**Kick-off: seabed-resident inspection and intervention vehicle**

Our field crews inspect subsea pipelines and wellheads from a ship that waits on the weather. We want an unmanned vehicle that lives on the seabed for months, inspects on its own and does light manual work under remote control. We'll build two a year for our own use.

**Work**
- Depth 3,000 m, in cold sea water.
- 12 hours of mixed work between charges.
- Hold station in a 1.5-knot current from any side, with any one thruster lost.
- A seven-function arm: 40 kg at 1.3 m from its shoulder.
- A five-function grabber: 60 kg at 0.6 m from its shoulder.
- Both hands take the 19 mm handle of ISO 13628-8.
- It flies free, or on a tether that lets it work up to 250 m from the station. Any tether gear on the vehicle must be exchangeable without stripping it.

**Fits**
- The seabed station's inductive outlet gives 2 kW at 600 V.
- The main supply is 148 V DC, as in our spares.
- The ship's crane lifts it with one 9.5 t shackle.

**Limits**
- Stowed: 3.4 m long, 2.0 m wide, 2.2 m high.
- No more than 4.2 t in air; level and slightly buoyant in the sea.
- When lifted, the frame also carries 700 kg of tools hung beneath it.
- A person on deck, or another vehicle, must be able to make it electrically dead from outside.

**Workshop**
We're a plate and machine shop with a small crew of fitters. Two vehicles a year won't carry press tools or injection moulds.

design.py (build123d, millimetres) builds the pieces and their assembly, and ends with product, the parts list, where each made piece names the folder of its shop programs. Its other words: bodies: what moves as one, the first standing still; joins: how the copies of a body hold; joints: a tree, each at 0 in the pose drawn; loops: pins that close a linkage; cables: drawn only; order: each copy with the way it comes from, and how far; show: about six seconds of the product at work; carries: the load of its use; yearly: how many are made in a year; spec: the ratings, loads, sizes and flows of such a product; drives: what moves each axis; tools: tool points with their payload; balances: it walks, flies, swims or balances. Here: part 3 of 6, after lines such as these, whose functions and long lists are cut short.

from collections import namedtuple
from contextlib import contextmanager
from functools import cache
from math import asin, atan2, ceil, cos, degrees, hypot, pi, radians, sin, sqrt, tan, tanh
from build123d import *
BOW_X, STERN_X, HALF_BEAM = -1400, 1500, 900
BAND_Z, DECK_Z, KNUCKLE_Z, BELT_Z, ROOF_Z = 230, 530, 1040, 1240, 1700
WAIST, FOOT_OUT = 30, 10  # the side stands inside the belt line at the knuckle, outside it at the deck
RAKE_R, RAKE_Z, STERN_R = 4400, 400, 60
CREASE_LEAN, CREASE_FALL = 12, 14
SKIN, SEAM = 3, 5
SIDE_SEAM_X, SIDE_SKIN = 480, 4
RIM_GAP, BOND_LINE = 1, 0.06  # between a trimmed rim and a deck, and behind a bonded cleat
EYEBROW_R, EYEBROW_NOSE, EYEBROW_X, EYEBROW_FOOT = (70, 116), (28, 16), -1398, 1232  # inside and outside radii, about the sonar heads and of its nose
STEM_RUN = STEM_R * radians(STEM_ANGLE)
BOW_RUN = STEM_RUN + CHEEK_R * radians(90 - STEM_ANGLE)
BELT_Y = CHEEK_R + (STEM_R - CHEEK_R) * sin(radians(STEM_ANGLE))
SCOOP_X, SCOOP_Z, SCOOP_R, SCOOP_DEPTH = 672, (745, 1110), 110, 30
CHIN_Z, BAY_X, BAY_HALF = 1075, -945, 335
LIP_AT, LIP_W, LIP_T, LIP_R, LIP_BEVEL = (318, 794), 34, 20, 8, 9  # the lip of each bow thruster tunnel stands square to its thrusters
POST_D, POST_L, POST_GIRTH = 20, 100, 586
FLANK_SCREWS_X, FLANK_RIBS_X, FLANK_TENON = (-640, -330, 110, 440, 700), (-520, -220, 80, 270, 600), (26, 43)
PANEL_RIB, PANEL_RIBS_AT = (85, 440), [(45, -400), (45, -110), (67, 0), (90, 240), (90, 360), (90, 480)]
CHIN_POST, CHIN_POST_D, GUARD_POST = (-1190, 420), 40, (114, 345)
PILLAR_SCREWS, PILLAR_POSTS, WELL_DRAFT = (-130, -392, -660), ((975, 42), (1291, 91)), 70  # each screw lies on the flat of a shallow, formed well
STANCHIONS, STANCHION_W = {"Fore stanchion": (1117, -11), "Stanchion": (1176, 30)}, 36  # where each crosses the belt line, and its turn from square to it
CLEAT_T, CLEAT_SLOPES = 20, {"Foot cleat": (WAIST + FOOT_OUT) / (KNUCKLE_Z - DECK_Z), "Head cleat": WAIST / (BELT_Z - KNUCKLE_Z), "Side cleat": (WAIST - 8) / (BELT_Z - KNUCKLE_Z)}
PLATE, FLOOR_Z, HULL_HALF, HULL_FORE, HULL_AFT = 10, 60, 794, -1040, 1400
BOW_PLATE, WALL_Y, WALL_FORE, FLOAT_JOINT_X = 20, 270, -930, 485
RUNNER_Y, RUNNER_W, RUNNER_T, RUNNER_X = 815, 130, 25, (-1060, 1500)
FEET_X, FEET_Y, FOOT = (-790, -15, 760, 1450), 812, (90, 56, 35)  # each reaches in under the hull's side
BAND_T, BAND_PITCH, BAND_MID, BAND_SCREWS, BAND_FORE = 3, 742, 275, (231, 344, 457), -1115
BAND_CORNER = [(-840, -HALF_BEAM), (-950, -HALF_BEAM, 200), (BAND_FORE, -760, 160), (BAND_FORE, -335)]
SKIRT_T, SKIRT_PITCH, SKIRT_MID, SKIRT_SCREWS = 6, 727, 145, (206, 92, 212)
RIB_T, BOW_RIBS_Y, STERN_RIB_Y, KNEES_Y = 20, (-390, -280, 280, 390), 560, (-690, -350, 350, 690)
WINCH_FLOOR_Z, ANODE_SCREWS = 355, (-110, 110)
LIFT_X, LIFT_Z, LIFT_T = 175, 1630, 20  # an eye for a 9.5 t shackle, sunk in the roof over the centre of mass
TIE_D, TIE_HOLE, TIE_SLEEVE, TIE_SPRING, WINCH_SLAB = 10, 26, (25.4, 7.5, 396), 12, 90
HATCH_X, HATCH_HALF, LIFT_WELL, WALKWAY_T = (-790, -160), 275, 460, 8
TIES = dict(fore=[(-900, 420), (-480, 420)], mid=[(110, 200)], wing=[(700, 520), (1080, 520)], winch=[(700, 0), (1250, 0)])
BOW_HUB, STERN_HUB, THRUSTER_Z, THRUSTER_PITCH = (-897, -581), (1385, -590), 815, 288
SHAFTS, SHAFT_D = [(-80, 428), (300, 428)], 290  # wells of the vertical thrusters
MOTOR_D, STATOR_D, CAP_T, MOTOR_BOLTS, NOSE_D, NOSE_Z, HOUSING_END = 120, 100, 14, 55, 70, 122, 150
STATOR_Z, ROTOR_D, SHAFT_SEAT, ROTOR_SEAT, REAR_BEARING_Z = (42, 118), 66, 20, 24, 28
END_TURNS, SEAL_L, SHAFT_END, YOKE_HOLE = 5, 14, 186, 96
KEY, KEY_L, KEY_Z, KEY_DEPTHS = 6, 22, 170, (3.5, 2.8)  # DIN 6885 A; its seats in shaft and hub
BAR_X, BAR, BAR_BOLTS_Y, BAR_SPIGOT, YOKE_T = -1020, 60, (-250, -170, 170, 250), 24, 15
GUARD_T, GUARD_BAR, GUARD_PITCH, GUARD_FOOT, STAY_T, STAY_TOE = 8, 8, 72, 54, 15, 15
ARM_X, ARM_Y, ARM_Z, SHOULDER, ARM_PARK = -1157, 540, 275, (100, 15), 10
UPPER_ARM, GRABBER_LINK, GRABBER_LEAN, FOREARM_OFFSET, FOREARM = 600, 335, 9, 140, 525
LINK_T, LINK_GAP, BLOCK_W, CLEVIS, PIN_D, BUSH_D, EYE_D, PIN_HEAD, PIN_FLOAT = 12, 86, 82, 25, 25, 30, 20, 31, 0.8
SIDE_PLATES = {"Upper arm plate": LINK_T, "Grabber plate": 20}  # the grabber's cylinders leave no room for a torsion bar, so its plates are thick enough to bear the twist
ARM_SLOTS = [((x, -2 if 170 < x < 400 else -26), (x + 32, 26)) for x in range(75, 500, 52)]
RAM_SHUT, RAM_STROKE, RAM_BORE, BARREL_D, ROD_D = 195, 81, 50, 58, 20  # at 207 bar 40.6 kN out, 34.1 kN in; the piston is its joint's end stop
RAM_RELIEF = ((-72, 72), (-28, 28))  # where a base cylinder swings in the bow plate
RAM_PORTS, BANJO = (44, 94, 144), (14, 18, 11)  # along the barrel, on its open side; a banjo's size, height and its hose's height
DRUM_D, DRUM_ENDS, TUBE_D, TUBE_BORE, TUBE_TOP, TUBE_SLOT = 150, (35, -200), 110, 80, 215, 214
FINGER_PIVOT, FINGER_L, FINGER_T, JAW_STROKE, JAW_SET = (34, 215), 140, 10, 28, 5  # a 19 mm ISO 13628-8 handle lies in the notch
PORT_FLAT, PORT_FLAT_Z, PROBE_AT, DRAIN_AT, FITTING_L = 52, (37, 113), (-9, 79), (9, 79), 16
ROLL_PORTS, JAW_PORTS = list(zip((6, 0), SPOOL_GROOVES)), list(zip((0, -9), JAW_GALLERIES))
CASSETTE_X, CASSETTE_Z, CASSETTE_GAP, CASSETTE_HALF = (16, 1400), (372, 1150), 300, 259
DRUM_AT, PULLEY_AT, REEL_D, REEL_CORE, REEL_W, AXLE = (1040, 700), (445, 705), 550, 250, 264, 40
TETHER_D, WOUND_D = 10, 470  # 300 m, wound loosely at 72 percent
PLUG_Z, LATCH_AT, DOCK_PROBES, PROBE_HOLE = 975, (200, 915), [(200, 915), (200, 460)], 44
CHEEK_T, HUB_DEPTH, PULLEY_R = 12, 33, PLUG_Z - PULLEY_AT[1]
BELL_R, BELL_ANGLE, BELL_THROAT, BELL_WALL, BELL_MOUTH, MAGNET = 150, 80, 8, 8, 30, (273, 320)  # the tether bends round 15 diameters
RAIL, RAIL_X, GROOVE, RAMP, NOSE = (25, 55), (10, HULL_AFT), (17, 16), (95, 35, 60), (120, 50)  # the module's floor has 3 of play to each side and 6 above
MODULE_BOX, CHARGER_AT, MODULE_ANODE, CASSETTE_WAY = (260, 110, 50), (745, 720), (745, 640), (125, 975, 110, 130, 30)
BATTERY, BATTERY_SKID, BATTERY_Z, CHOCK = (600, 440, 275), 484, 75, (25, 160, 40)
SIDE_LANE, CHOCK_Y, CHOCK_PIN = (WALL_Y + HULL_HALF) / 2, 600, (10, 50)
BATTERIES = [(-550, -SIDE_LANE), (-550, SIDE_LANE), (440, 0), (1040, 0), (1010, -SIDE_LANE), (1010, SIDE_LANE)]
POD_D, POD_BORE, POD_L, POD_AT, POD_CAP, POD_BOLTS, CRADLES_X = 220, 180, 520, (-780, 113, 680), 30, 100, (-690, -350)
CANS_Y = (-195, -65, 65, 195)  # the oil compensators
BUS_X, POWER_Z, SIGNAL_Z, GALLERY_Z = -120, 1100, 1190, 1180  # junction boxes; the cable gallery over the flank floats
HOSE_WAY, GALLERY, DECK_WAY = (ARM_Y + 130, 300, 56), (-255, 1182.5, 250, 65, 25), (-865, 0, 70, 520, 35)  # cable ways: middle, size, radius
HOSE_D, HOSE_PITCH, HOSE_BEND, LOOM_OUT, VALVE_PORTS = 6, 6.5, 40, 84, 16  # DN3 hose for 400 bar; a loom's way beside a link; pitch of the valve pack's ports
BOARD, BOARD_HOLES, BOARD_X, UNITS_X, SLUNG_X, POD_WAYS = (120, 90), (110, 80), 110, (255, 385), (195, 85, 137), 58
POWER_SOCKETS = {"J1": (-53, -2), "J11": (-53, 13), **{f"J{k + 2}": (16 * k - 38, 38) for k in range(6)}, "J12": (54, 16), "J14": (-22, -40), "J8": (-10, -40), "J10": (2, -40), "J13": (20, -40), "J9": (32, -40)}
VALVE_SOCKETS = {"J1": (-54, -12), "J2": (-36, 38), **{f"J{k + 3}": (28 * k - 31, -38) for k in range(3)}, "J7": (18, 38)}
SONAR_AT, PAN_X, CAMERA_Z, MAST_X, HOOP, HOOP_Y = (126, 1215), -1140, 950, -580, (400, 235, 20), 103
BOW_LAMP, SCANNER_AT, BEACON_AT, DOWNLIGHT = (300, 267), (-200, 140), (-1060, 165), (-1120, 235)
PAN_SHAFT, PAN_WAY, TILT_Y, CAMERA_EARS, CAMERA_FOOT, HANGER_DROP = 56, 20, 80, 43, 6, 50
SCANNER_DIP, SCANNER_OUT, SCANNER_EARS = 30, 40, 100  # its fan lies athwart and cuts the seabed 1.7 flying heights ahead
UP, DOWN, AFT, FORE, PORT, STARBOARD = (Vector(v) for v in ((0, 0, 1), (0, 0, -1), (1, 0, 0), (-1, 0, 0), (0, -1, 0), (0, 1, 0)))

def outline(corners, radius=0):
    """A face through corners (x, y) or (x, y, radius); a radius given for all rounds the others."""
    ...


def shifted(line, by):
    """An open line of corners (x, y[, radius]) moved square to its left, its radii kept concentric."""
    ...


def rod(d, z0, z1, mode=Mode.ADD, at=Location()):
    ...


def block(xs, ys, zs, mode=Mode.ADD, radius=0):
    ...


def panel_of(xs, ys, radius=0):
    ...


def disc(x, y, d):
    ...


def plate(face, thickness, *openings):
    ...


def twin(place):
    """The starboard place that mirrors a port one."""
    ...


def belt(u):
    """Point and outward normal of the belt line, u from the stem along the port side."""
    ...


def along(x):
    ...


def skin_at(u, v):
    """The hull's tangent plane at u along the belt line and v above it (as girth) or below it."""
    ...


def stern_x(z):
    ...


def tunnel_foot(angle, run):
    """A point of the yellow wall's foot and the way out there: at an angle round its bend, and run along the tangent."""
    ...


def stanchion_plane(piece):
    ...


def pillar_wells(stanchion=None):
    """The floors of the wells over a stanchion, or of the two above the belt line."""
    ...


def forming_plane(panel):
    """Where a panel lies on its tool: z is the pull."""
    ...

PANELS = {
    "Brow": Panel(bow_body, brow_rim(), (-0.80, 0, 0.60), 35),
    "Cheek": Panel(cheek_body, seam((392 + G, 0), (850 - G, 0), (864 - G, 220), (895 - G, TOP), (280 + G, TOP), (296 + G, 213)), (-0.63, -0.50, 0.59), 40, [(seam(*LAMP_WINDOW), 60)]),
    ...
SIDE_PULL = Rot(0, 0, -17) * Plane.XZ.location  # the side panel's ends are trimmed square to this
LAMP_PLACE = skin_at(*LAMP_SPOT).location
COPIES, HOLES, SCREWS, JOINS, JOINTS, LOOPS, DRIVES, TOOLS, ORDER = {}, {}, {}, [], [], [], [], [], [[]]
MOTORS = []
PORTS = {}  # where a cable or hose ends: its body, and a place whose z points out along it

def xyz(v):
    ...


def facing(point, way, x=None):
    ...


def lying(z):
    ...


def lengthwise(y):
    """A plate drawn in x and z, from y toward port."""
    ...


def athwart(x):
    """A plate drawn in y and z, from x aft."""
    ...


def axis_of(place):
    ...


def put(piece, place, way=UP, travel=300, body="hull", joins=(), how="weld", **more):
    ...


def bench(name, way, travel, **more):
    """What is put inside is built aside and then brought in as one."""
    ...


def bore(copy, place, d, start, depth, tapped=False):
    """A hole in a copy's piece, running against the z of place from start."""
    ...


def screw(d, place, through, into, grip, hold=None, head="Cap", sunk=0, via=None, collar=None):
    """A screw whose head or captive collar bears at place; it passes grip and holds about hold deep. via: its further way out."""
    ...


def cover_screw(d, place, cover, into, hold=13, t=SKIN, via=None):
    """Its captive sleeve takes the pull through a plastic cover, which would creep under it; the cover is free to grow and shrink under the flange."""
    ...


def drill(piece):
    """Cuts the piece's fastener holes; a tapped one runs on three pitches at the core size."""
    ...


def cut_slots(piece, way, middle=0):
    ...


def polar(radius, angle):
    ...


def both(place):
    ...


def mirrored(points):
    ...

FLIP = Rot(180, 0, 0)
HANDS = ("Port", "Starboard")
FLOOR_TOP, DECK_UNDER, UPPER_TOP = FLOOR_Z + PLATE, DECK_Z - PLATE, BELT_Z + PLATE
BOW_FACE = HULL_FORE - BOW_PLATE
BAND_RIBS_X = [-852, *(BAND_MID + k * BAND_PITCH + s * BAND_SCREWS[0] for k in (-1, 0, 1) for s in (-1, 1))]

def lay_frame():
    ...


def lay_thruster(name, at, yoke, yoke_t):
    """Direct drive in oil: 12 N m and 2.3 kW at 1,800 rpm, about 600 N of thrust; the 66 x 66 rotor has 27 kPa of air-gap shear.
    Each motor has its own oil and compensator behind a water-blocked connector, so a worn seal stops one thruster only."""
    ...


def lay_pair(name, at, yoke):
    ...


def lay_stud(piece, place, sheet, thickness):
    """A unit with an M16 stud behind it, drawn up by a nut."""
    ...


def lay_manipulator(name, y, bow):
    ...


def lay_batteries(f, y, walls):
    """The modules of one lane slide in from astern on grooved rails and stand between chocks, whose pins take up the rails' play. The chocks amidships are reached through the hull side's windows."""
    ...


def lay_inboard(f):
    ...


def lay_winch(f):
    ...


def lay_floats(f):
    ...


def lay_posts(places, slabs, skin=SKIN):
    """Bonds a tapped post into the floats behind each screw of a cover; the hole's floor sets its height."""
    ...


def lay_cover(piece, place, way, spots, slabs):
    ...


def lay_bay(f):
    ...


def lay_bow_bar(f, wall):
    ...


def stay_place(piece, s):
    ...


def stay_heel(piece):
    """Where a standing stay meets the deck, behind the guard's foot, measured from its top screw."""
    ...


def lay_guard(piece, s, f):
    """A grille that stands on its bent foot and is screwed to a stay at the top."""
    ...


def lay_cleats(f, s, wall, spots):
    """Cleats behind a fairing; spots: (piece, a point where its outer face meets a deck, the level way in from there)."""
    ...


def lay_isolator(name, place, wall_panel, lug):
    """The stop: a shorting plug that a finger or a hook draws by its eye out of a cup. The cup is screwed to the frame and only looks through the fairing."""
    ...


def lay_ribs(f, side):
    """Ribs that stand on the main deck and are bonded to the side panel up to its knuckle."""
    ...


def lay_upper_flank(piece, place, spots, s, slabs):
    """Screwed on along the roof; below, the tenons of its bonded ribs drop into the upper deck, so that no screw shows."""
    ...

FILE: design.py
def lay_skin(f, slabs, wall):
    foot = lambda x: ("Foot cleat", (x, -BELT_Y - FOOT_OUT, DECK_Z), (0, 1))
    head = lambda x: ("Head cleat", (x, -BELT_Y, BELT_Z), (0, 1))
    for s, hand in zip((-1, 1), HANDS):
        side = (lambda place: place) if s < 0 else twin
        cleats = lay_ribs(f, side) + lay_cleats(f, s, SIDE_SKIN, [("Side cleat", (x, 8 - BELT_Y, BELT_Z), (0, 1)) for x in (200, 330)])
        wall_panel = put(f"{hand} side panel", side(SIDE_PULL), axis_of(side(SIDE_PULL)), 500, joins=cleats, how="glue")
        lay_isolator(hand.lower() + " isolating plug", side(ISOLATOR_PLACE), wall_panel, f["isolator lugs"][s > 0])
        put("Tunnel lip", side(LIP_PLACE), FORE, 300, joins=[wall], how="glue")
    lay_bow_bar(f, wall)
    for s, hand in zip((-1, 1), HANDS):
        side, out = (lambda place: place) if s < 0 else twin, STARBOARD * s
        spot = lambda *uv: [side(skin_at(u, v).location) for u, v in uv]
        panel = lambda name: (f"{hand} {name.lower()}", side(forming_plane(PANELS[name])), axis_of(side(forming_plane(PANELS[name]))))
        for piece in GUARDS:
            lay_guard(piece, s, f)
        stanchions = {}
        for piece in STANCHIONS:
            at = Plane(side(stanchion_plane(piece).location))
            stanchions[piece] = put(piece, facing(at.origin - at.x_dir.cross(UP) * STAY_T / 2, at.x_dir.cross(UP), at.x_dir), out, 100)
            for inset in (8, STANCHION_W - 10):
                screw(8, facing(at.origin - at.x_dir * inset + UP * DECK_UNDER, DOWN), [f["deck"]], stanchions[piece], PLATE, 20)
        cleats = lay_cleats(f, s, SKIN, [foot(545), foot(740), head(545), head(1180)])
        post_cleats = lay_cleats(f, s, SKIN, [foot(1410), head(1320)])
        with bench(hand.lower() + " rear flank", out, 200):
            flank = put(*panel("Rear flank"))
            put("Visor", VISOR_PLACE if s < 0 else twin(VISOR_PLACE) * Pos(0, 0, 12) * FLIP, out, 30, joins=[flank], how="glue")
            bore(flank, side(SIDE_CAMERA), 50, -10, 25)
            put("Side camera", side(SIDE_CAMERA), axis_of(side(SIDE_CAMERA)), 70, joins=[flank], how="glue")
        JOINS.extend([flank, held, "glue"] for held in cleats)
        lay_upper_flank(*panel("Upper flank")[:2], spot(*((along(x), POST_GIRTH) for x in FLANK_SCREWS_X)), s, slabs)
        lay_cover(*panel("Quarter"), spot((2648, 290), (along(900), POST_GIRTH), (along(1140), POST_GIRTH)), slabs)
        lay_cover(*panel("Shoulder"), spot((934, 145), (1257, 246), (1000, POST_GIRTH)), slabs)
        pillar = lay_cover(*panel("Pillar"), [side(well) for well in pillar_wells()], slabs)
        for piece, post in stanchions.items():
            for well in pillar_wells(piece):
                cover_screw(6, side(well), pillar, post)
        posts = spot((422, 42), (810, 42), (360, POST_GIRTH), (800, POST_GIRTH))
        held = lay_posts(posts, slabs)
        with bench(hand.lower() + " cheek", axis_of(side(LAMP_PLACE)), 250):
            cheek = put(*panel("Cheek"))
            bucket = put(f"{hand} lamp bucket", side(LAMP_PLACE), -axis_of(side(LAMP_PLACE)), 100, joins=[cheek], how="glue")
            seat = side(LAMP_PLACE * LAMP_SEAT)
            lay_stud("Floodlight", seat, bucket, 5)
            PORTS[hand + " floodlight"] = ("hull", seat * Pos(0, 0, -24) * FLIP)
        for place, anchor in zip(posts, held):
            cover_screw(8, place, cheek, anchor)
        put(*panel("Stern post"), 100, joins=post_cleats, how="glue")
        lay_batteries(f, s * SIDE_LANE, [f["low"][s > 0], f["sides"][s > 0]][::s])
        bands = {}
        for k in (-1, 0, 1):
            x = BAND_MID + k * BAND_PITCH
            bands[k] = cover = put("Band cover", facing((x, s * HALF_BEAM, 0), -out, AFT * s), out, 60)
            for dx in (-BAND_SCREWS[0], BAND_SCREWS[0]):
                for z in BAND_SCREWS[1:]:
                    screw(10, facing((x + dx, s * HALF_BEAM, z), out), [cover], f["ribs"][x + dx, s], BAND_T, 17, "Button")
            x = SKIRT_MID + k * SKIRT_PITCH
            cover = put("Skirt cover", facing((x, s * HULL_HALF, 0), out, FORE * s), out, 60)
            for dx in (-SKIRT_SCREWS[0], SKIRT_SCREWS[0]):
                for z in SKIRT_SCREWS[1:]:
                    cover_screw(8, facing((x + dx, s * (HULL_HALF + SKIRT_T), z), out), cover, f["sides"][s > 0], 10, SKIRT_T)
        corner = put(f"{hand} bow corner", side(facing((BAND_FORE, 0, 0), AFT, UP)), FORE + out, 200)
        stern = put(f"{hand} stern corner", side(facing((STERN_X, 0, 0), FORE, UP)), AFT + out, 200)
        put("Pillar tab", lengthwise(s * (HALF_BEAM + SKIN / 2) + SKIN / 2), out, 20, joins=[bands[-1]], how="glue")
        for z in (385, 480):
            screw(8, facing((BAND_FORE, s * BOW_RIBS_Y[-1], z), FORE), [corner], f["bow ribs"][s * BOW_RIBS_Y[-1]], BAND_T, 13, "Button")
            screw(8, facing((STERN_X, s * STERN_RIB_Y, z), AFT), [stern], f["stern ribs"][s > 0], BAND_T, 13, "Button")
        screw(10, facing((BAND_RIBS_X[0], s * HALF_BEAM, BAND_SCREWS[2]), out), [corner], f["ribs"][BAND_RIBS_X[0], s], BAND_T, 17, "Button")
        place = facing((BOW_FACE, s * BOW_LAMP[0], BOW_LAMP[1]), FORE)
        bore(f["bow"], place, 16, 0, BOW_PLATE + 4, True)
        put("Work lamp", place, FORE, 50)
    at = forming_plane(PANELS["Brow"])
    lay_cover("Brow", at, axis_of(at), [skin_at(s * u, v).location for u, v in ((345, 42), (200, POST_GIRTH)) for s in (1, -1)], slabs)
    cover = put("Bow cover", athwart(BAND_FORE), FORE, 60)
    for y in BOW_RIBS_Y[1:3]:
        for z in (385, 480):
            screw(8, facing((BAND_FORE, y, z), FORE), [cover], f["bow ribs"][y], BAND_T, 13, "Button")
    scanner = put("Laser scanner", SCANNER_PLACE, axis_of(SCANNER_PLACE), 40)
    for dy, wedge in zip((-SCANNER_EARS, SCANNER_EARS), f["wedges"]):
        screw(8, SCANNER_PLACE * Pos(dy, 0, 8), [scanner], wedge, 8, 17)


def lay_roof(slabs):
    """With the main roof's screws out, roof, mast and hatch floats lift off as one by the hoops, and the pump, valves, compensators and fuses lie open."""
    top = lambda spots, z=ROOF_Z: [facing((x, y, z), UP) for x, y in spots]
    spots = top(mirrored([(-1010, 260), (-880, 300)]))
    posts = lay_posts(spots, slabs)
    with bench("bow roof", UP, 100):
        roof = put("Bow roof", lying(ROOF_Z - SKIN))
        lay_stud("Beacon", facing((*BEACON_AT, ROOF_Z), UP), roof, SKIN)
    for spot, post in zip(spots, posts):
        cover_screw(8, spot, roof, post)
    mast = top(mirrored([(MAST_X - 150, 135), (MAST_X + 150, 135)]))
    posts = lay_posts(mast, slabs, WALKWAY_T)
    spots = top(mirrored([(-700, 330), (-380, 330), (-380, 540), (-100, 200), (110, 330), (440, 200)]))
    props = lay_posts(spots, slabs, WALKWAY_T)
    with bench("main roof", UP, 250):
        roof = put("Main roof", lying(ROOF_Z - WALKWAY_T))
        with bench("mast", UP, 100):
            plate = put("Mast plate", Pos(MAST_X, 0, ROOF_Z))
            for y in (-HOOP_Y, HOOP_Y):
                put("Hoop", Pos(MAST_X, y, ROOF_Z + 8), joins=[plate])
        under = facing((MAST_X, 0, ROOF_Z - WALKWAY_T), DOWN, STARBOARD)
        anode = put("Anode", under, DOWN, 30)  # the floats insulate the stainless mast and its aluminium posts from the hull's anodes
        for dx in ANODE_SCREWS:
            screw(10, under * Pos(dx, 0, 6), [anode, roof], plate, 6 + WALKWAY_T, 8, collar="washer")
    for spot, post in zip(spots, props):
        screw(8, spot, [roof], post, WALKWAY_T, 12, "Button")
    for s in (-1, 1):
        lay_cover("Wing roof", lying(ROOF_Z - SKIN) if s < 0 else lying(ROOF_Z) * FLIP, UP, top([(600, s * 400), (1140, s * 400)]), slabs)
    for s in (-1, 1):
        spots = [STERN_COVER * Pos(s * y, up, SKIN) for y, up in ((340, 82), (730, 82), (520, 395))]
        lay_cover("Stern cover", STERN_COVER if s > 0 else STERN_COVER * Pos(0, 0, SKIN) * Rot(0, 180, 0), axis_of(STERN_COVER), spots, slabs)
    for spot, post in zip(mast, posts):
        screw(8, spot * Pos(0, 0, 8), [plate, roof], post, 8 + WALKWAY_T, 14, "Button")
    for piece, x, r in (("Transponder", -190, 52), ("Acoustic modem", 85, 75)):
        unit = put(piece, Pos(MAST_X + x, 0, ROOF_Z + 8))
        for dx in (-r, r):
            screw(6, facing((MAST_X + x + dx, 0, ROOF_Z + 14), UP), [unit], plate, 6, 6)


SONAR_BACK, WRIST_ANCHOR, FINGER_TIE, ISOLATOR_AT = -1262, 238.5, (13, 60), (412, 1190)
ISOLATOR_D, ISOLATOR_L = 72, 70
ISOLATOR_PLACE = facing((ISOLATOR_AT[0], 13 - BELT_Y, ISOLATOR_AT[1]), PORT, UP)
PANEL_RIBS = [tunnel_foot(*at) for at in PANEL_RIBS_AT]
JAW_PIN = FINGER_PIVOT[1] - JAW_STROKE / 2 + JAW_SET
JAW_TURN = degrees(atan2(FINGER_PIVOT[1] - JAW_PIN, FINGER_PIVOT[0]) - atan2(JAW_STROKE / 2, FINGER_PIVOT[0]))
ARM_BOLTS = [(y, z) for y in (-80, 80) for z in (-45, 45)]
ELBOW_BOLTS = [(12, 0), (-98, -30), (-98, 30)]
WALL_UNITS, UNIT_FOOT = [("Pump unit", -1, -440, 1010, (180, 112)), ("Valve pack", 1, -440, 1030, (235, 80))], 15  # screwed on from inside the bay, and lifted out through the hatch
KEY_SEAT = facing((SHAFT_SEAT / 2 - KEY_DEPTHS[0], 0, KEY_Z), AFT, UP)
BOW_PAIR = facing((*BOW_HUB, THRUSTER_Z), (1, -1, 0), UP)
STERN_PAIR = facing((*STERN_HUB, THRUSTER_Z), (-1, -1, 0), UP)
BAY_PLACE = facing((BAY_X, 0, 0), FORE, PORT)
LIP_PLACE = facing((BAY_X + LIP_BEVEL / sqrt(2) - BOND_LINE, -LIP_AT[0], LIP_AT[1]), (-1, 1, 0), Vector(-1, -1, 0))
STERN_COVER = facing((stern_x(BELT_Z) - 18, 0, BELT_Z), (ROOF_Z - BELT_Z, 0, stern_x(BELT_Z) - stern_x(ROOF_Z)), STARBOARD)
CHIN_PLACE = facing((0, 0, BELT_Z), DOWN, AFT)
SCANNER_PLACE = facing((BOW_FACE - SCANNER_OUT, *SCANNER_AT), (-cos(radians(SCANNER_DIP)), 0, -sin(radians(SCANNER_DIP))), STARBOARD)
LAMP_SEAT = Pos(18, 0, -78) * Rot(8, -18, 0)
VISOR_PLACE = facing(skin_at(along(0), -100).origin, skin_at(along(0), -100).z_dir, AFT)
SCOOP_TOP = skin_at(along(SCOOP_X), SCOOP_Z[1] - BELT_Z).origin + PORT * (SCOOP_R - SCOOP_DEPTH)
SIDE_CAMERA = facing(SCOOP_TOP + Vector(0.3, 1, 0.14).normalized() * SCOOP_R, (-0.3, -1, -0.14))
SIDE_LEAN = degrees(atan2(WAIST + FOOT_OUT, KNUCKLE_Z - DECK_Z))
GUARDS = {  # a point on the line of the foot, the way it leans, by how much, and its screws
    "Rear guard": ((0, 5 - BELT_Y - FOOT_OUT), (0, 1), SIDE_LEAN, (-900, -1280)),
    "Exit guard": ((-650, -780), (1, -1), 0, (-60, 60)),
    "Intake guard": ((-1000, -795), (0.5, 0.866), SIDE_LEAN, (-35, 35)),
    "Stern guard": ((STERN_X - 8, -545), (-1, 0), 5, (-190, 190)),
}
STAYS = {"Rear guard": (-1110, 632, 1), "Exit guard": (32, 532, -1), "Intake guard": (50, 585, 1), "Stern guard": (115, 677, 1)}  # along, up, and on which side
HUNG_GUARDS = ("Rear guard", "Stern guard")

frame = lay_frame()
lay_inboard(frame)
for hand_name, pair, pair_yoke in zip(HANDS, both(STERN_PAIR), frame["yokes"]):
    lay_pair(hand_name.lower() + " stern", pair, pair_yoke)
for k, well in enumerate(mirrored(SHAFTS)):
    lay_thruster(f"vertical thruster {k + 1}", facing((*well, UPPER_TOP), UP, AFT), frame["upper"], PLATE)
lay_winch(frame)
bay_wall = lay_bay(frame)
floats = lay_floats(frame)
lay_skin(frame, floats, bay_wall)
lay_roof(floats)
lay_manipulator("grabber", -ARM_Y, frame["bow"])
lay_manipulator("arm", ARM_Y, frame["bow"])


# ---- Cables and hoses
CABLES, GLANDS = [], {POWER_Z: [], SIGNAL_Z: []}
BOW_WAY, LANE_Z, BILGE_Z = (130, 1205), 870, 391
FLOOD_DROP, MAST_DROPS = (-1112, 425), (MAST_X - 175, MAST_X + 85)
HOOP_VENTS = [(x, y, 8) for x, y in mirrored([(s * HOOP[0] / 2, HOOP_Y) for s in (-1, 1)])]  # the hoops flood and drain through their feet
BAR_WAYS = [(s * 105, z) for s in (-1, 1) for z in (765, 865)] + [(0, 695)]
CABLE_WAYS = {
    "Bow plate": [(*SCANNER_AT, 24), *((s * HOSE_WAY[0], *HOSE_WAY[1:]) for s in (-1, 1))],
    "Fore bulkhead": [(s * BOW_WAY[0], BOW_WAY[1], 40) for s in (-1, 1)],
    "Main deck": [(BUS_X, y, 32) for y in (-60, 60)],
    "Upper deck": [(*BEACON_AT, 24), *((x, y, 40) for x, y in mirrored([FLOOD_DROP]))],
    "Bow float": [(*BEACON_AT, 30), *((x, y, 30) for x, y in mirrored([FLOOD_DROP]))],
    "Hatch float": [(x, 0, 30) for x in MAST_DROPS],
    "Main roof": [(x, 0, 20) for x in MAST_DROPS] + [(MAST_X + x, y, d) for x, y, d in HOOP_VENTS],
    "Mast plate": [(x - MAST_X, 0, 16) for x in MAST_DROPS] + HOOP_VENTS,
}


def cable(d, *way, on="hull", finish="black rubber", bend=None):
    """Straight runs between points, or (body, point), with bends of a little over three diameters."""
    bodies = [p[0] if isinstance(p, tuple) and len(p) == 2 else on for p in way]
    points = [Vector(p[1] if isinstance(p, tuple) and len(p) == 2 else p) for p in way]
    runs = [b - a for a, b in zip(points, points[1:])]
    through = [[bodies[0], xyz(points[0]), xyz(runs[0].normalized())]]
    for body, corner, a, b in zip(bodies[1:], points[1:], runs, runs[1:]):
        room = [run.length * (0.95 if run in (runs[0], runs[-1]) else 0.48) for run in (a, b)]
        reach = min(max((bend or 3.4 * d) * tan(radians(a.get_angle(b)) / 2), d), *room)
        through += [[body, xyz(corner + run.normalized() * reach * s), xyz(run.normalized())] for run, s in ((a, -1), (b, 1))]
    CABLES.append({"d": d, "finish": finish, "through": [*through, [bodies[-1], xyz(points[-1]), xyz(runs[-1].normalized())]]})


def gland(box_z, side, low=False):
    """The next free gland of a junction box, counted from its port or starboard end, and a point before it."""
    k = GLANDS[box_z].count((side, low))
    GLANDS[box_z].append((side, low))
    y, z = side * (150 - 15 * k), box_z + (-18 if low else 18)
    return Vector(-100, y, z), Vector(-175, y, z)


def lead(port, out=70):
    """The last two points of a run to a port."""
    body, place = PORTS[port]
    return (body, (place * Pos(0, 0, out)).position), (body, place.position)


def over_the_pods(box_z, side):
    """From a box down to the lanes over the pods, and forward."""
    start, out = gland(box_z, side, True)
    z = LANE_Z + (20 if box_z == SIGNAL_Z else -5)
    return start, out, (out.X, out.Y, z), (-780, out.Y, z)


def into_the_bilge(side):
    *way, (_, y, z) = over_the_pods(SIGNAL_Z, side)
    return *way, (-865, y, z), (-865, y, 440)


def into_the_chin(side):
    start, _ = gland(SIGNAL_Z, side)
    dy, dz = polar(9, 90 * len(GLANDS[SIGNAL_Z]))
    y, z = side * BOW_WAY[0] + dy, BOW_WAY[1] + dz
    return start, (-300, start.Y, start.Z), (-840, y, z), (-1000, y, z)


def into_the_gallery(box_z, side, low=False):
    start, _ = gland(box_z, side, low)
    x = -175 - (150 - abs(start.Y)) * 1.2
    return start, (x, start.Y, start.Z), (x, side * 235, GALLERY_Z), (x, side * (620 + (150 - abs(start.Y))), GALLERY_Z)


def lay_power():
    for k, (x, y) in enumerate(BATTERIES):
        s = (-1) ** (k + 1)
        plug, end = Vector(x - BATTERY[0] / 2 + 45, y + 60 * s, BATTERY_Z + BATTERY[2] - 3), Vector(BUS_X, y / 4.5 - y / 11 * (x > 0) or 25 * s, 440)
        if y == 0:  # under the winch floor the lead leaves sideways
            way = [plug + (0, 18 * s, -11), (plug.X, 245 * s, plug.Z - 11), (-60, 245 * s, plug.Z - 11), (BUS_X, 180 * s, BILGE_Z - 8)]
        else:
            way = [plug, (plug.X, plug.Y, BILGE_Z), *([(-250, plug.Y, BILGE_Z)] if x > 0 else [])]
        cable(14, *way, (end.X, end.Y, BILGE_Z - 8), end, finish="orange rubber")
    pod = lambda s, angle, out=0: Vector(POD_AT[0] + POD_L + POD_CAP + 45 + out, s * POD_AT[1] + polar(POD_WAYS, angle)[0], POD_AT[2] + polar(POD_WAYS, angle)[1])
    cable(18, (BUS_X, -60, DECK_UNDER), (BUS_X, -60, pod(-1, 30).Z), pod(-1, 30), finish="orange rubber")
    for s, angle, d in ((-1, 90, 18), (1, 90, 14), (1, 150, 14)):
        cable(d, pod(s, angle), pod(s, angle, 115), (pod(s, angle, 115).X, pod(s, angle).Y, POWER_Z - 35))
    cable(10, pod(-1, 150), pod(-1, 150, 70), pod(-1, 150, 70) - UP * 90, pod(1, 30, 70) - UP * 90, pod(1, 30, 70), pod(1, 30))
    cable(12, (-60, 150, POWER_Z + 35), (-60, 150, SIGNAL_Z - 35))
    cable(12, (-60, 0, POWER_Z - 35), (-60, 0, PLUG_Z + 15), (-10, 0, PLUG_Z + 15))
    cable(12, (-10, 12, PLUG_Z - 10), (-55, 12, PLUG_Z - 10), (-55, 12, 660), (BUS_X + 6, 60, 570), (BUS_X + 6, 60, DECK_UNDER), finish="orange rubber")  # charge
    start, out = gland(SIGNAL_Z, -1, True)
    cable(10, start, out, (out.X, out.Y, PLUG_Z - 10), (-110, -12, PLUG_Z - 10), (-10, -12, PLUG_Z - 10))
    start, out = gland(SIGNAL_Z, 1, True)
    cable(8, start, out, (out.X, out.Y, 920), (-150, 20, 820), (-150, 20, 620), (BUS_X - 7, 60, 560), (BUS_X - 7, 60, DECK_UNDER))  # the batteries' CAN, interlock and trip
    start, out = gland(POWER_Z, -1, True)
    cable(12, start, (-150, start.Y, start.Z), (-150, start.Y, 1010), (-200, start.Y, 1010))
    for s, hand in zip((-1, 1), ("port", "starboard")):
        for k, (x, y) in enumerate(SHAFTS):
            *way, _ = into_the_gallery(POWER_Z, s)
            end = PORTS[f"vertical thruster {2 * k + 1 + (s > 0)}"][1].position
            cable(9, *way, (way[-1][0], s * (y - 100 * k), GALLERY_Z), (end.X, end.Y, GALLERY_Z), end)
        for level, z, aside in (("lower", 765, 95), ("upper", 865, 120)):
            (_, back), (_, end) = lead(f"{hand} stern {level} thruster", 34)
            riser = back + Vector(-1, -s, 0).normalized() * aside
            way = into_the_gallery(POWER_Z, s)
            cable(9, *way, (1000, way[-1][1], GALLERY_Z), (riser.X, riser.Y, GALLERY_Z), riser, back, end)
            (_, back), (_, end) = lead(f"{hand} bow {level} thruster", 60)
            cable(9, *over_the_pods(POWER_Z, s), (-850, s * 105, 865), *([(-890, s * 105, z)] if level == "lower" else []), (-985, s * 105, z), (-985, s * 440, z), back, end)


def lay_inner_leads():
    """In each thruster from connector to drive to stator; in the pods between sockets, units and connectors. An end runs from its terminal out into the clear."""
    for at in MOTORS:
        for radius, angle, ends in ((32, 180, (12, CAP_T + 12)), (38, 135, (CAP_T + 18, STATOR_Z[0]))):
            cable(5, *((at * Pos(*polar(radius, angle), z)).position for z in ends))

    def wire(pod, d, start, end, finish="black rubber"):
        cable(d, *((PORTS[pod + " pod"][1] * Pos(*p)).position for p in (*start, *end[::-1])), finish=finish)

    def connector(angle, k=None):
        (y, z), (dy, dz) = polar(POD_WAYS, 180 - angle), (0, 0) if k is None else polar(7, 33 * k)
        return [(x, y + dy, 38 + z + dz) for x in (-28, 24)]

    def socket(at, top, covered=False):
        (x, y), (dx, dy) = (BOARD_X + at[0], at[1]), (0, 0.6 * at[1]) if abs(at[1]) > 30 else (-22, 0)
        return [(x, y, top + 5), (x, y, top + 17), (x + dx, y + dy, top + 17), (x + dx, y + dy, top + 45)] if covered else [(x, y, top + 5), (x, y, top + 36)]

    above = lambda x, y, z, rise=25: [(x, y, z), (x, y, z + rise)]
    below = lambda x, y=35: [(x, -y, -8), (x, -70, -8), (x, -70, 50)]  # round the tray's edge
    (near, far), (probe, precharge, monitor), low, high = UNITS_X, SLUNG_X, 15.6, 40.2
    contactor = lambda y, z: [(near - 35, y, z), (near - 70, y, z)]
    wire("power", 12, [*connector(30), (120, -50, 67)], contactor(-8, 66), "orange rubber")
    wire("power", 12, [*connector(90), (100, 0, 96)], contactor(8, 66), "orange rubber")
    wire("power", 5, [(near + 35, 0, 60)], above(far - 40, 0, 36, 24), "orange rubber")
    for x, z in ((precharge, 50), (monitor, 42)):
        wire("power", 4, below(x + 8), contactor(0, z), "orange rubber")
    for k, (name, at) in enumerate(POWER_SOCKETS.items()):
        if k < 2:
            wire("power", 5, socket(at, low), [*above(far - 20 * k, 42, 36, 16 + 6 * k), (near - 50, 42, 52 + 6 * k)])
        else:
            wire("power", 3, socket(at, low), below(precharge) if name == "J9" else connector(150, k))
    wire("power", 3, socket(POWER_SOCKETS["J10"], low), below(probe, 30))
    for n, top in enumerate((low, high)):
        for k, (name, at) in enumerate(VALVE_SOCKETS.items()):
            wire("control", 3, socket(at, top, not n), connector(30, n) if name == "J1" else [*above(far - 40, 35 + 5 * n, 64), (near - 60, 58, 80)] if name == "J2" else connector(90, k + 5 * n))
    wire("control", 3, below(probe, 30), connector(30, 3))
    wire("control", 4, above(far - 40, -35, 64), connector(30, 5))
    wire("control", 4, above(far - 40, 0, 64), above(near + 20, 0, 34, 55))
    wire("control", 4, above(near - 20, 20, 34, 55), connector(150, 0))
    wire("control", 6, connector(30, 8), connector(150, 5))


def lay_module_cables():
    m, face, wall = "winch module", CASSETTE_X[0] + PLATE + MODULE_BOX[2], CASSETTE_GAP / 2 + CHEEK_T
    outside = lambda s, z: [(face, s * 95, z), (CASSETTE_WAY[0] + 5, s * 95, z), (CASSETTE_WAY[0] + 5, s * (wall + 43), z)]
    (x, z), lane = DRUM_AT, wall + 43
    cable(12, *outside(-1, PLUG_Z), (x, -lane, PLUG_Z), (x, -lane, z + 85), on=m)
    cable(12, (face, -95, PLUG_Z - 35), (135, -95, PLUG_Z - 35), (135, -95, 850), *(("spooler", (PULLEY_AT[0] - dx, -70, up)) for dx, up in ((165, 870), (165, PULLEY_AT[1]), (85, PULLEY_AT[1]))), on=m)
    cable(8, (face - 25, 0, PLUG_Z + MODULE_BOX[1] / 2), (face - 25, 0, PLUG_Z + 120), (140, 0, PLUG_Z + 120), (140, 0, PLUG_Z + 70), on=m)
    coil = PLUG_Z + sum(MAGNET) / 4
    cable(6, *outside(-1, PLUG_Z + 35), (x + 140, -lane, PLUG_Z + 35), (x + 140, -100, PLUG_Z + 35), (x + 260, 0, coil), (CASSETTE_X[1] + BELL_WALL, 0, coil), on=m)
    for passed in ("Cassette back-1", "Fairlead-1"):
        bore(passed, facing((CASSETTE_X[1] + BELL_WALL, 0, coil), AFT), 12, -1, PLATE + BELL_WALL + 2)
    cable(12, *outside(1, PLUG_Z), (CHARGER_AT[0], lane, PLUG_Z), (CHARGER_AT[0], lane, CHARGER_AT[1] + 90), on=m, finish="orange rubber")
    cable(10, (CHARGER_AT[0] + 100, lane, z), (x - 65, lane, z), on=m, finish="orange rubber")
    cable(6, *outside(1, PLUG_Z + 35), (x, lane, PLUG_Z + 35), (x, lane, z + 65), on=m)
    rim = lambda a, r: Vector(polar(r, a)[0], 0, polar(r, a)[1])
    wrap = [["spooler", xyz(rim(a, PULLEY_R) + (PULLEY_AT[0], 0, PULLEY_AT[1])), xyz(rim(a - 90, 1))] for a in range(270, 89, -30)]
    ends = [[m, [x, 0, z - (WOUND_D + TETHER_D) / 2], xyz(FORE)], [m, [CASSETTE_X[1] + BELL_MOUTH - 26, 0, PLUG_Z], xyz(AFT)]]
    CABLES.append({"d": TETHER_D, "finish": "orange plastic", "through": [ends[0], *wrap, ends[1]]})
    cable(6, (x + REEL_CORE / 2, 0, z), (x, 0, z), (x, wall + HUB_DEPTH, z), on="tether drum", finish="orange plastic")

def lay_signals():
    for s, hand in zip((-1, 1), HANDS):
        drop, (_, stud) = (FLOOD_DROP[0], s * FLOOD_DROP[1]), lead(hand + " floodlight")
        cable(8, *into_the_chin(s), (*drop, BOW_WAY[1] - 15), (*drop, stud[1].Z), *lead(hand + " floodlight", 32))
        cable(6, *into_the_chin(s), (DOWNLIGHT[0], s * DOWNLIGHT[1], 1170), (DOWNLIGHT[0], s * DOWNLIGHT[1], CHIN_Z + 22))
        cable(8, *into_the_chin(s), (-1150, s * SONAR_AT[0], SONAR_AT[1] - 15), (SONAR_BACK - PLATE, s * SONAR_AT[0], SONAR_AT[1] - 15))
        cable(6, *into_the_bilge(s), (-900, s * 340, 400), (-970, s * BOW_LAMP[0], BOW_LAMP[1]), (BOW_FACE + 22, s * BOW_LAMP[0], BOW_LAMP[1]))
        for place, depth in ((SIDE_CAMERA, 50), (ISOLATOR_PLACE, ISOLATOR_L + RIB_T)):
            place = place if s < 0 else twin(place)
            back, way = (place * Pos(0, 0, -depth - 40)).position, into_the_gallery(SIGNAL_Z, s, True)
            cable(6, *way, (back.X - 120, way[-1][1], GALLERY_Z), back, (place * Pos(0, 0, -depth)).position)
        cable(6, (-60, s * 165, SIGNAL_Z), (-40, s * LATCH_AT[0], SIGNAL_Z), (-40, s * LATCH_AT[0], LATCH_AT[1] + 170))
    cable(6, *into_the_chin(1), (*BEACON_AT, BOW_WAY[1]), (*BEACON_AT, ROOF_Z - 22))
    cable(8, *into_the_chin(-1), (-1050, 0, 1190), (PAN_X + 45, 0, 1190))
    pan, tilt = "camera pan", "camera tilt"  # from the slip ring's socket through the bracket, then a slack loop
    motor, lens = TILT_Y - 30, TILT_Y - 116
    cable(6, (PAN_X, 0, CHIN_Z - 13), (PAN_X, 0, CHIN_Z - 37), (PAN_X, motor, CHIN_Z - 37), (PAN_X, motor, CAMERA_Z + 36), on=pan)
    cable(6, (pan, (PAN_X + 36, motor, CAMERA_Z)), (pan, (PAN_X + 115, motor, CAMERA_Z)), (tilt, (PAN_X + 115, lens, CAMERA_Z)), (tilt, (PAN_X + 60, lens, CAMERA_Z)))
    y, z = BAR_WAYS[-1]
    cable(6, *over_the_pods(SIGNAL_Z, 1), (-885, y, LANE_Z), (-885, y, z), (BAR_X + 54, y, z))
    for x in MAST_DROPS:
        start, _ = gland(SIGNAL_Z, 1)
        cable(8, start, (-260, start.Y, start.Z), (-300, 0, 930), (x, 0, 930), (x, 0, ROOF_Z + 8))  # the bight lets the hatch lift clear
    cable(8, *into_the_bilge(-1), (-970, SCANNER_AT[0], 380), (-970, *SCANNER_AT), SCANNER_PLACE.position)
    cable(8, *into_the_bilge(1)[:-1], (-865, 0, 400), (-790, 0, 400), (-790, 0, FLOOR_Z + 260))
    start, out = gland(SIGNAL_Z, 1, True)
    cable(16, start, out, (out.X, 225, 1030), (-225, 225, 1030))  # 24 coils and 12 sensor loops


def strand(loom, k):
    """The way of the k-th line of a loom, whose lines lie in rings round its middle."""
    ring = sum(k >= first for first in (1, 7, 19))
    runs = [(b - a).normalized() for (_, a), (_, b) in zip(loom, loom[1:])]
    offset, way = Plane((0, 0, 0), z_dir=runs[0]).from_local_coords(polar(ring * HOSE_PITCH, 60 * k / max(ring, 1))), []
    for (body, corner), a, b in zip(loom, [runs[0], *runs], [*runs, runs[-1]]):
        offset -= a * (offset.dot(a + b) / a.dot(a + b))
        way.append((body, corner + offset))
    return way


def to_banjos(ram, aside=None, run=LOOM_OUT):
    """The ends of a cylinder's two hoses and its sensor lead: straight out of the ports, or along the pins' axis."""
    body, barrel = PORTS[ram]
    tops = [(barrel * Pos(0, BARREL_D / 2 + BANJO[2 if aside else 1], z)).position for z in RAM_PORTS]
    return [[(body, top + (aside or Plane(barrel).y_dir) * reach) for reach in (run, BANJO[0] / 2 if aside else 0)] for top in tops]


def through_slot(tail, outboard):
    """Leads a hose's end through the upper arm's nearest slot."""
    link, shoulder = PORTS["arm link"]
    banjo = tail[-1][1]
    spots = [(shoulder * Edge.make_line(*ends)).closest_points(banjo)[0] for ends in ARM_SLOTS]
    spot = min(spots, key=lambda p: (p - banjo).length)
    return [(link, spot + outboard * LOOM_OUT), (link, spot + outboard * (LINK_GAP / 2)), tail[-1]]


def lay_loom(name, s):
    """Two hoses and a sensor lead for each cylinder and for the forearm; for each hand the roll's two, the jaw's two, the drain, a sensor lead and the lamp's cable.
    19 lines of the arm and 13 of the grabber fill a quarter of the grommet at most. A loom is tied on only at the ends of its loops:
    470 hang free past base and shoulder, which draw 300; 410 past the elbow, 340 past the forearm roll and 350 past the wrist, which draw 285 each."""
    link, shoulder = PORTS[name + " link"]
    hand, case = PORTS[name + " roll"]
    outboard = axis_of(shoulder) * (1 if axis_of(shoulder).Y * s > 0 else -1)
    stand_off = LOOM_OUT + (SIDE_PLATES["Grabber plate"] - LINK_T) * (s < 0)
    beside = lambda x, y, body=link: (body, (shoulder * Pos(x, y)).position + outboard * stand_off)
    on_hand = lambda *at: (hand, (case * Pos(*at)).position)
    (y, z, _), drop = HOSE_WAY, -755 - 25 * s
    inboard = [(drop, 215, 925), (drop, 215, 840), *([(drop, -215, 840)] if s < 0 else []), (DECK_WAY[0], s * 215, 840), (DECK_WAY[0], s * 215, 420), (DECK_WAY[0], s * 380, 420)]
    loom = [("hull", Vector(p)) for p in inboard]
    ends = [(len(loom), [("hull", tail[0][1] + (52, 70, 125)), ("hull", tail[0][1] + (52, 70, 0)), *tail]) for tail in to_banjos(name + " base", run=15)]
    loom += [("hull", Vector(p)) for p in ((-950, s * y, 420), (-950, s * y, z), (ARM_X, s * y, z), (ARM_X - 65, s * (y + 90), z - 35), (ARM_X - 195, s * (y + 50), z - 60))]
    loom += [beside(-15, -10), beside(85, 20 * (s > 0))]
    if s > 0:
        fore, drum = PORTS["forearm"]
        spot = lambda body, z, out, turn=0: (body, (drum * Rot(0, 0, 90 + turn) * Pos(out, 0, z)).position)
        ends += [(len(loom) - 1, through_slot(tail, outboard)) for tail in to_banjos("arm shoulder", outboard)]
        loom += [beside(320, 42)]
        ends += [(len(loom), through_slot(tail, outboard)) for tail in to_banjos("arm elbow", outboard)]
        loom += [beside(UPPER_ARM - 100, 45), beside(UPPER_ARM + 45, 15), spot(fore, 45, 105, -10)]
        ends += [(len(loom), [spot(fore, z, 125, -32), spot(fore, z, DRUM_D / 2, -32)]) for z in (-25, -50, -75)]
        loom += [spot(fore, -100, 95, -8), spot(fore, -160, 170, -24), spot("arm tube", -300, 170, -22)]
        ends += [(len(loom), tail) for tail in to_banjos("arm wrist", run=50)]
        loom += [spot("arm tube", -330, 80, 45), spot("arm tube", 110 - FOREARM, 85, 65), spot("arm tube", -FOREARM - 20, 90, 85), on_hand(10, -90, 45), on_hand(-125, -95, 55)]
    else:
        ends += [(len(loom), tail) for ram in ("shoulder", "elbow") for tail in to_banjos("grabber " + ram, outboard, stand_off)]
        loom += [beside(GRABBER_LINK - 80, 5), beside(GRABBER_LINK, 45), on_hand(-125, 0, 0)]
    ends += [(len(loom), [on_hand(-r, *port) for r in (112, PORT_FLAT + FITTING_L)]) for port in (*ROLL_PORTS, PROBE_AT, DRAIN_AT, *JAW_PORTS)]
    ends += [(len(loom), [on_hand(-70, 85 * s, 85), on_hand(103, 85 if s > 0 else -140, 150), *lead(name + " lamp", 50)])]
    for k, (shared, tail) in enumerate(ends[::-1]):
        port = Vector(-655, 192 + k % 4 * VALVE_PORTS, 975 + 32 * s + k // 4 * VALVE_PORTS)
        way = strand(loom, k)[:shared]
        cable(HOSE_D, port, Vector(way[0][1].X, port.Y, port.Z), *way[1:], *tail, bend=HOSE_BEND)


def lay_hoses():
    for x in (-638, -572):
        cable(16, (x, 207 - WALL_Y, 1010), (x, 0, 1010), (x, 60, 1030), (x, WALL_Y - 90, 1030))
    can = lambda y: [(WALL_FORE + 123, y, 1100), (-760, y, 1100)]  # one compensator each for the pump's tank with the wrists' drains, the valves, and the two boxes
    cable(8, *can(CANS_Y[0]), (-730, -200, 1010), (-690, -200, 1010))
    cable(8, *can(CANS_Y[3]), (-655, CANS_Y[3], 1100))
    for y, box_z in zip(CANS_Y[1:], (SIGNAL_Z, POWER_Z)):
        start, _ = gland(box_z, 1 if y > 0 else -1)
        cable(8, *can(y), (-700, y / 2, 1140), (-420, y / 2, 1140), (-260, start.Y, start.Z), start)
    sensor = lambda y: [(WALL_FORE + 68, y, z) for z in (1170, 1186)]  # their level sensors hang on one lead
    for y, onward in zip(CANS_Y, CANS_Y[1:]):
        cable(4, *sensor(y + 15), *sensor(onward - 15)[::-1])
    start, _ = gland(SIGNAL_Z, -1)
    cable(4, *sensor(CANS_Y[1]), (-300, start.Y, start.Z), start)
    lay_loom("grabber", -1)
    lay_loom("arm", 1)


for y, z, d in [*((y, z, 20) for y, z in BAR_WAYS), *((s * BOW_WAY[0], BOW_WAY[1], 40) for s in (-1, 1))]:
    for wall_copy in [bay_wall, *(["Chin-1"] if d > 20 else [])]:
        bore(wall_copy, facing((BAY_X - 25, y, z), FORE), d, 0, 30)
for y in (-SONAR_AT[0], SONAR_AT[0]):
    bore("Chin-1", facing((SONAR_BACK, y, SONAR_AT[1] - 15), FORE), 24, 0, 40)
lay_power()
lay_inner_leads()
lay_module_cables()
lay_signals()
lay_hoses()

CUT, KEEP = Mode.SUBTRACT, Mode.INTERSECT
ACROSS, ALONG = Rot(90, 0, 0), Rot(0, 90, 0)  # turn a rod from z to y, or to x


def belt_face(inset, aft):
    """The plan inside the belt line, as far as x = aft."""
    at = lambda u: belt(u)[0] - belt(u)[1] * inset
    arcs = [Edge.make_three_point_arc(at(a), at((a + b) / 2), at(b)) for a, b in ((-BOW_RUN, -STEM_RUN), (-STEM_RUN, STEM_RUN), (STEM_RUN, BOW_RUN))]
    back = Wire.make_polygon([at(BOW_RUN), (2000, inset - BELT_Y), (2000, BELT_Y - inset), at(-BOW_RUN)], close=False)
    return (Face(Wire([*arcs, *back.edges()])) & panel_of((-1500, aft), (-1000, 1000))).face()


def symmetric(half):
    """Corners of the port half, from bow to stern, completed to starboard."""
    return [*half, *((c[0], -c[1], *c[2:]) for c in half[::-1])]


def wells():
    return [disc(x, y, SHAFT_D) for x, y in mirrored(SHAFTS)]


def ties(where, d=TIE_HOLE):
    return [disc(x, y, d) for x, y in mirrored(TIES[where])]


def window(x, y, length, width, radius, grown=0):
    return panel_of((x - length / 2 - grown, x + length / 2 + grown), (y - width / 2 - grown, y + width / 2 + grown), radius + grown)


def hatch(grown=0):
    return window(sum(HATCH_X) / 2, 0, HATCH_X[1] - HATCH_X[0], 2 * HATCH_HALF, 30, grown)


def cable_ways(piece):
    return [disc(*way) for way in CABLE_WAYS.get(piece, [])]


# ---- Frame
def make_floor():
    inner, outer = RUNNER_Y - RUNNER_W / 2, RUNNER_Y + RUNNER_W / 2
    half = [(BOW_FACE, -outer, 10), (RUNNER_X[1], -outer, 10), (RUNNER_X[1], -inner, 10), (HULL_AFT, -inner, 10)]
    drains = [panel_of((x - 170, x + 170), (y - 100, y + 100), 40) for x, y in BATTERIES]
    with BuildPart() as part:
        plate(outline(symmetric(half)), PLATE, *wells(), *drains, disc(-790, 0, 204), panel_of((-560, -80), (-190, 190), 40))
        drill("Floor")
    return part.part


def make_keel_wall():
    ear = [(HULL_AFT, 270, 20), (HULL_AFT + RAMP[0], 305, 10), (HULL_AFT + RAMP[0], DECK_UNDER)]  # bears the rail ramps
    with BuildPart() as part:
        plate(outline([(HULL_FORE, FLOOR_TOP), (HULL_AFT, FLOOR_TOP), *ear, (HULL_FORE, DECK_UNDER)]), PLATE,
              panel_of((-960, -80), (140, 470), 50), *(panel_of((x, x + 380), (130, 310), 40) for x in (20, 480, 940)))
        drill("Keel wall")
    return part.part


def make_winch_floor():
    with BuildPart() as part:
        plate(panel_of((0, HULL_AFT), (-WALL_Y, WALL_Y)), PLATE, *(panel_of((x, x + 360), (-170, 170), 50) for x in (70, 520, 970)))
    return part.part


def make_hull_side():
    """Its toe runs on aft over the last foot."""
    toe = [(RUNNER_X[1] - 8, FLOOR_TOP), (RUNNER_X[1] - 8, FLOOR_TOP + 15), (HULL_AFT, FLOOR_TOP + 110, 30)]
    windows = [panel_of((BAND_MID + k * BAND_PITCH - 180, BAND_MID + k * BAND_PITCH + 180), (270, 470), 40) for k in (-1, 0, 1)]
    with BuildPart() as part:
        plate(outline([(HULL_FORE, FLOOR_TOP), *toe, (HULL_AFT, DECK_UNDER), (HULL_FORE, DECK_UNDER)]), PLATE, *windows)
        drill("Hull side")
    return part.part


def make_bow_plate():
    with BuildPart() as part:
        plate(panel_of((-HULL_HALF, HULL_HALF), (FLOOR_TOP, DECK_UNDER)), BOW_PLATE, *(Pos(y, ARM_Z) * way for y in (-ARM_Y, ARM_Y) for way in (panel_of((-67, 67), (-68, 68), 6), panel_of(*RAM_RELIEF, 8))), *cable_ways("Bow plate"))
        drill("Bow plate")
    return part.part


def make_main_deck():
    edge = shifted([BAND_CORNER[3], BAND_CORNER[2], BAND_CORNER[1], (STERN_X, -HALF_BEAM, STERN_R), (STERN_X, -WALL_Y)], BAND_T + 1)
    with BuildPart() as part:
        plate(outline(symmetric([*edge[1:], (0, -WALL_Y)])), PLATE, *wells(), window(*DECK_WAY), *cable_ways("Main deck"))
        drill("Main deck")
    return part.part


def rib(piece, reach, drop):
    with BuildPart() as part:
        plate(outline([(0, 0), (0, -drop), (reach, -drop, 5), (reach, 0)]), RIB_T)
        drill(piece)
    return part.part


def make_band_rib():
    return rib("Band rib", HALF_BEAM - BAND_T - HULL_HALF, 205)


def make_bow_rib():
    return rib("Bow rib", BOW_FACE - BAND_FORE - BAND_T, 160)


def make_stern_rib():
    return rib("Stern rib", 90, 160)


def make_bow_knee():
    with BuildPart() as part:
        plate(outline([(0, 0), (25, 0), (65, 90, 60), (180, 102, 5), (180, 122, 5), (0, 122)]), PLATE)
    return part.part


def make_scanner_wedge():
    lean = 30 * tan(radians(SCANNER_DIP))
    with BuildPart() as part:
        plate(outline([(0, -30), (SCANNER_OUT - lean, -30, 3), (SCANNER_OUT + lean, 30, 3), (0, 45)]), RIB_T)
        drill("Scanner wedge")
    return part.part


def make_bay_side():
    windows = [panel_of((x, x + 400), (620, top), 60) for x, top in ((60, 980), (540, 1150))] + [panel_of((-860, -100), (590, 860), 60), window(*GALLERY)]
    with BuildPart() as part:
        plate(outline([(WALL_FORE, DECK_Z), (STERN_X - 20, DECK_Z), (stern_x(BELT_Z) - 20, BELT_Z), (WALL_FORE, BELT_Z)]), PLATE, *windows)
        drill("Bay side")
    return part.part


def make_fore_bulkhead():
    with BuildPart() as part:
        plate(panel_of((-WALL_Y - 25, WALL_Y + 25), (DECK_Z, BELT_Z)), 12, panel_of((-140, 140), (590, 900), 50), *cable_ways("Fore bulkhead"))
        drill("Fore bulkhead")
    return part.part


def make_mid_bulkhead():
    """With the winch module out, a pod's cap and tray draw aft through the window."""
    with BuildPart() as part:
        plate(panel_of((-WALL_Y, WALL_Y), (DECK_Z, BELT_Z)), PLATE, panel_of((-235, 235), (560, 800), 50), disc(0, PLUG_Z, 60), *(disc(y, LATCH_AT[1], PROBE_HOLE) for y in (-LATCH_AT[0], LATCH_AT[0])))
        drill("Mid bulkhead")
    return part.part


def yoke(piece, low, high):
    """A strap with a ring behind each of two thrusters."""
    rings = [-THRUSTER_PITCH / 2, THRUSTER_PITCH / 2]
    with BuildPart() as part:
        plate(panel_of((low, high), (-BAR / 2 - 8, BAR / 2 + 8)).fuse(*(disc(x, 0, MOTOR_D + 16) for x in rings)), YOKE_T, *(disc(x, 0, YOKE_HOLE) for x in rings))
        drill(piece)
    return part.part


def make_stern_yoke():
    return yoke("Stern yoke", DECK_Z - THRUSTER_Z, BELT_Z - THRUSTER_Z)


def make_bow_yoke():
    return yoke("Bow yoke", -THRUSTER_PITCH / 2, THRUSTER_PITCH / 2)


def make_upper_deck():
    stern = stern_x(BELT_Z) - 10
    spiders = [disc(x, y, SHAFT_D).cut(disc(x, y, MOTOR_D + 16), panel_of((x - 15, x + 15), (y - 200, y + 200))) for x, y in mirrored(SHAFTS)]
    mortises = [window(x, y, CLEAT_T + 4, FLANK_TENON[1] - FLANK_TENON[0] + 1, 1) for x, y in mirrored([(x, BELT_Y - sum(FLANK_TENON) / 2) for x in FLANK_RIBS_X])]
    with BuildPart() as part:
        plate(belt_face(7, stern), PLATE, *spiders, *mortises, *(disc(x, y, YOKE_HOLE) for x, y in mirrored(SHAFTS)), panel_of((-900, -60), (-262, 262), 25),
              panel_of((FLOAT_JOINT_X, 1600), (-WALL_Y, WALL_Y)), panel_of((-1500, SONAR_BACK), (-246, 246)), window(LIFT_X, 0, LIFT_T + 0.6, 501, 0), *cable_ways("Upper deck"))
        fillet(part.edges().filter_by(Axis.Z).group_by(Axis.X)[-1].filter_by(lambda e: abs(e.center().Y) > 800), STERN_R)
        drill("Upper deck")
    return part.part


def make_lift_lug():
    half = [(-WALL_Y, BELT_Z - 80), (-WALL_Y, BELT_Z), (-250, BELT_Z), (-250, UPPER_TOP + 10), (-45, LIFT_Z + 60, 40)]
    with BuildPart() as part:
        plate(outline([*half, *((-c[0], *c[1:]) for c in half[::-1])]), LIFT_T, disc(0, LIFT_Z, 36))
    return part.part


def guard_stay(guard_piece):
    """Holds a guard's top: a lug under the upper deck, or a rib that stands on the main deck clear of the guard's foot."""
    slope, z = tan(radians(GUARDS[guard_piece][2])), stay_place(guard_piece, -1).position.Z
    if guard_piece in HUNG_GUARDS:
        corners = [(-15 * slope, -15), (35, -15, 10), (120, BELT_Z - z - 10), (120, BELT_Z - z), ((BELT_Z - z) * slope, BELT_Z - z)]
    else:
        heel, low = stay_heel(guard_piece)
        notch = [((low + 50) * slope, low + 50), (heel, low + 50, 10)] if heel else []
        corners = [(15 * slope, 15), *notch, (heel, low), (heel + 95, low), (heel + 95, low + STAY_TOE), (heel + 48, low + STAY_TOE, 4), (30, 15, 10)]
    with BuildPart() as part:
        plate(outline(corners), STAY_T)
        drill(guard_piece.replace("guard", "stay"))
    return part.part


def make_rear_stay():
    return guard_stay("Rear guard")


def make_exit_stay():
    return guard_stay("Exit guard")


def make_intake_stay():
    return guard_stay("Intake guard")


def make_stern_stay():
    return guard_stay("Stern guard")


def cleat(piece):
    """Screwed to a deck and bonded to the inside of a fairing, which comes off with it."""
    slope = CLEAT_SLOPES[piece]
    with BuildPart() as part:
        plate(outline([(8, 0), (42, 0), (42, 28, 10), (60 * slope + 12, 60), (60 * slope, 60), (20 * slope, 20)]), CLEAT_T)
        drill(piece)
    return part.part


def make_foot_cleat():
    return cleat("Foot cleat")


def make_head_cleat():
    return cleat("Head cleat")


def make_side_cleat():
    return cleat("Side cleat")


def make_chin_post():
    with BuildPart() as part:
        rod(CHIN_POST_D, 0, BELT_Z - CHIN_Z - SKIN)
        drill("Chin post")
    return part.part


def make_isolator_lug():
    top = BELT_Z - ISOLATOR_AT[1]
    with BuildPart() as part:
        plate(outline([(-25, -30, 20), (top, -30), (top, 30), (-25, 30, 20)]), RIB_T)
        drill("Isolator lug")
    return part.part


def make_panel_rib():
    slope, (width, height) = CLEAT_SLOPES["Foot cleat"], PANEL_RIB
    with BuildPart() as part:
        plate(outline([(8, 0), (width, 0), (width, 40, 20), (height * slope + 20, height, 5), (height * slope, height), (20 * slope, 20)]), STAY_T)
        drill("Panel rib")
    return part.part


def make_flank_rib():
    lean, (outer, inner) = radians(CREASE_LEAN), FLANK_TENON
    pad = [(SKIN / cos(lean) - 1 + BOND_LINE + h * tan(lean), h) for h in (150, 45)]
    with BuildPart() as part:
        plate(outline([(outer, 5), (outer + 3, 1), (inner - 3, 1), (inner, 5), (inner, 150, 3), *pad, (outer, 25, 5)]), CLEAT_T)
    return part.part


def make_sonar_plate():
    r = EYEBROW_R[1] - 4
    half, low, high = SONAR_AT[0] + r, SONAR_AT[1] - EYEBROW_R[0], SONAR_AT[1] + r
    with BuildPart() as part:
        plate(outline([(-half, low, 30), (half, low, 30), (half, high, r), (-half, high, r)]), PLATE, *(disc(y, SONAR_AT[1] - 15, 30) for y in (-SONAR_AT[0], SONAR_AT[0])))
        drill("Sonar plate")
    return part.part


def stanchion(piece):
    """A boss reaches out to each of the pillar's wells."""
    head = BELT_Z + PILLAR_SCREWS[0] + 25
    boss = outline([(-SKIN - BOND_LINE, -7), (-SKIN - BOND_LINE, 7), (-38, 15), (-38, -15)])
    seats = [[stanchion_plane(piece).to_local_coords((well * Pos(0, 0, z)).position) for z in (0, 1)] for well in pillar_wells(piece)]
    bosses = [Plane((a.X, a.Y), b - a, UP) * boss for a, b in seats]
    with BuildPart() as part:
        plate(outline([(FOOT_OUT, DECK_Z), (-6, head, 8), (-STANCHION_W, head, 8), (-STANCHION_W, DECK_Z)]), STAY_T)
        extrude(bosses, STAY_T, UP)
        drill(piece)
    return part.part


def make_stanchion():
    return stanchion("Stanchion")


def make_fore_stanchion():
    return stanchion("Fore stanchion")


def make_guard_post():
    """It steps over the guard's bent foot."""
    slope, (width, height), heel = tan(radians(SIDE_LEAN)), GUARD_POST, GUARD_FOOT - 3
    with BuildPart() as part:
        plate(outline([(50 * slope, 50), (heel, 50, 10), (heel, 0), (width, 0), (width, 70, 20), (height * slope + 28, height, 8), (height * slope, height)]), STAY_T)
        drill("Guard post")
    return part.part


def make_runner():
    with BuildPart() as part:
        block(RUNNER_X, (-RUNNER_W / 2, RUNNER_W / 2), (-RUNNER_T / 2, RUNNER_T / 2))
        cut_slots("Runner", AFT, sum(RUNNER_X) / 2)
    return part.part


def make_foot():
    with BuildPart() as part:
        Box(*FOOT)
        drill("Foot")
    return part.part


def rail_section(width, height, groove_z, groove):
    """Its heel is cut away for the weld."""
    return [(0, 9), (9, 0), (width, 0), (width, groove_z), (width - groove[0], groove_z), (width - groove[0], groove_z + groove[1]), (width, groove_z + groove[1]), (width, height), (0, height)]
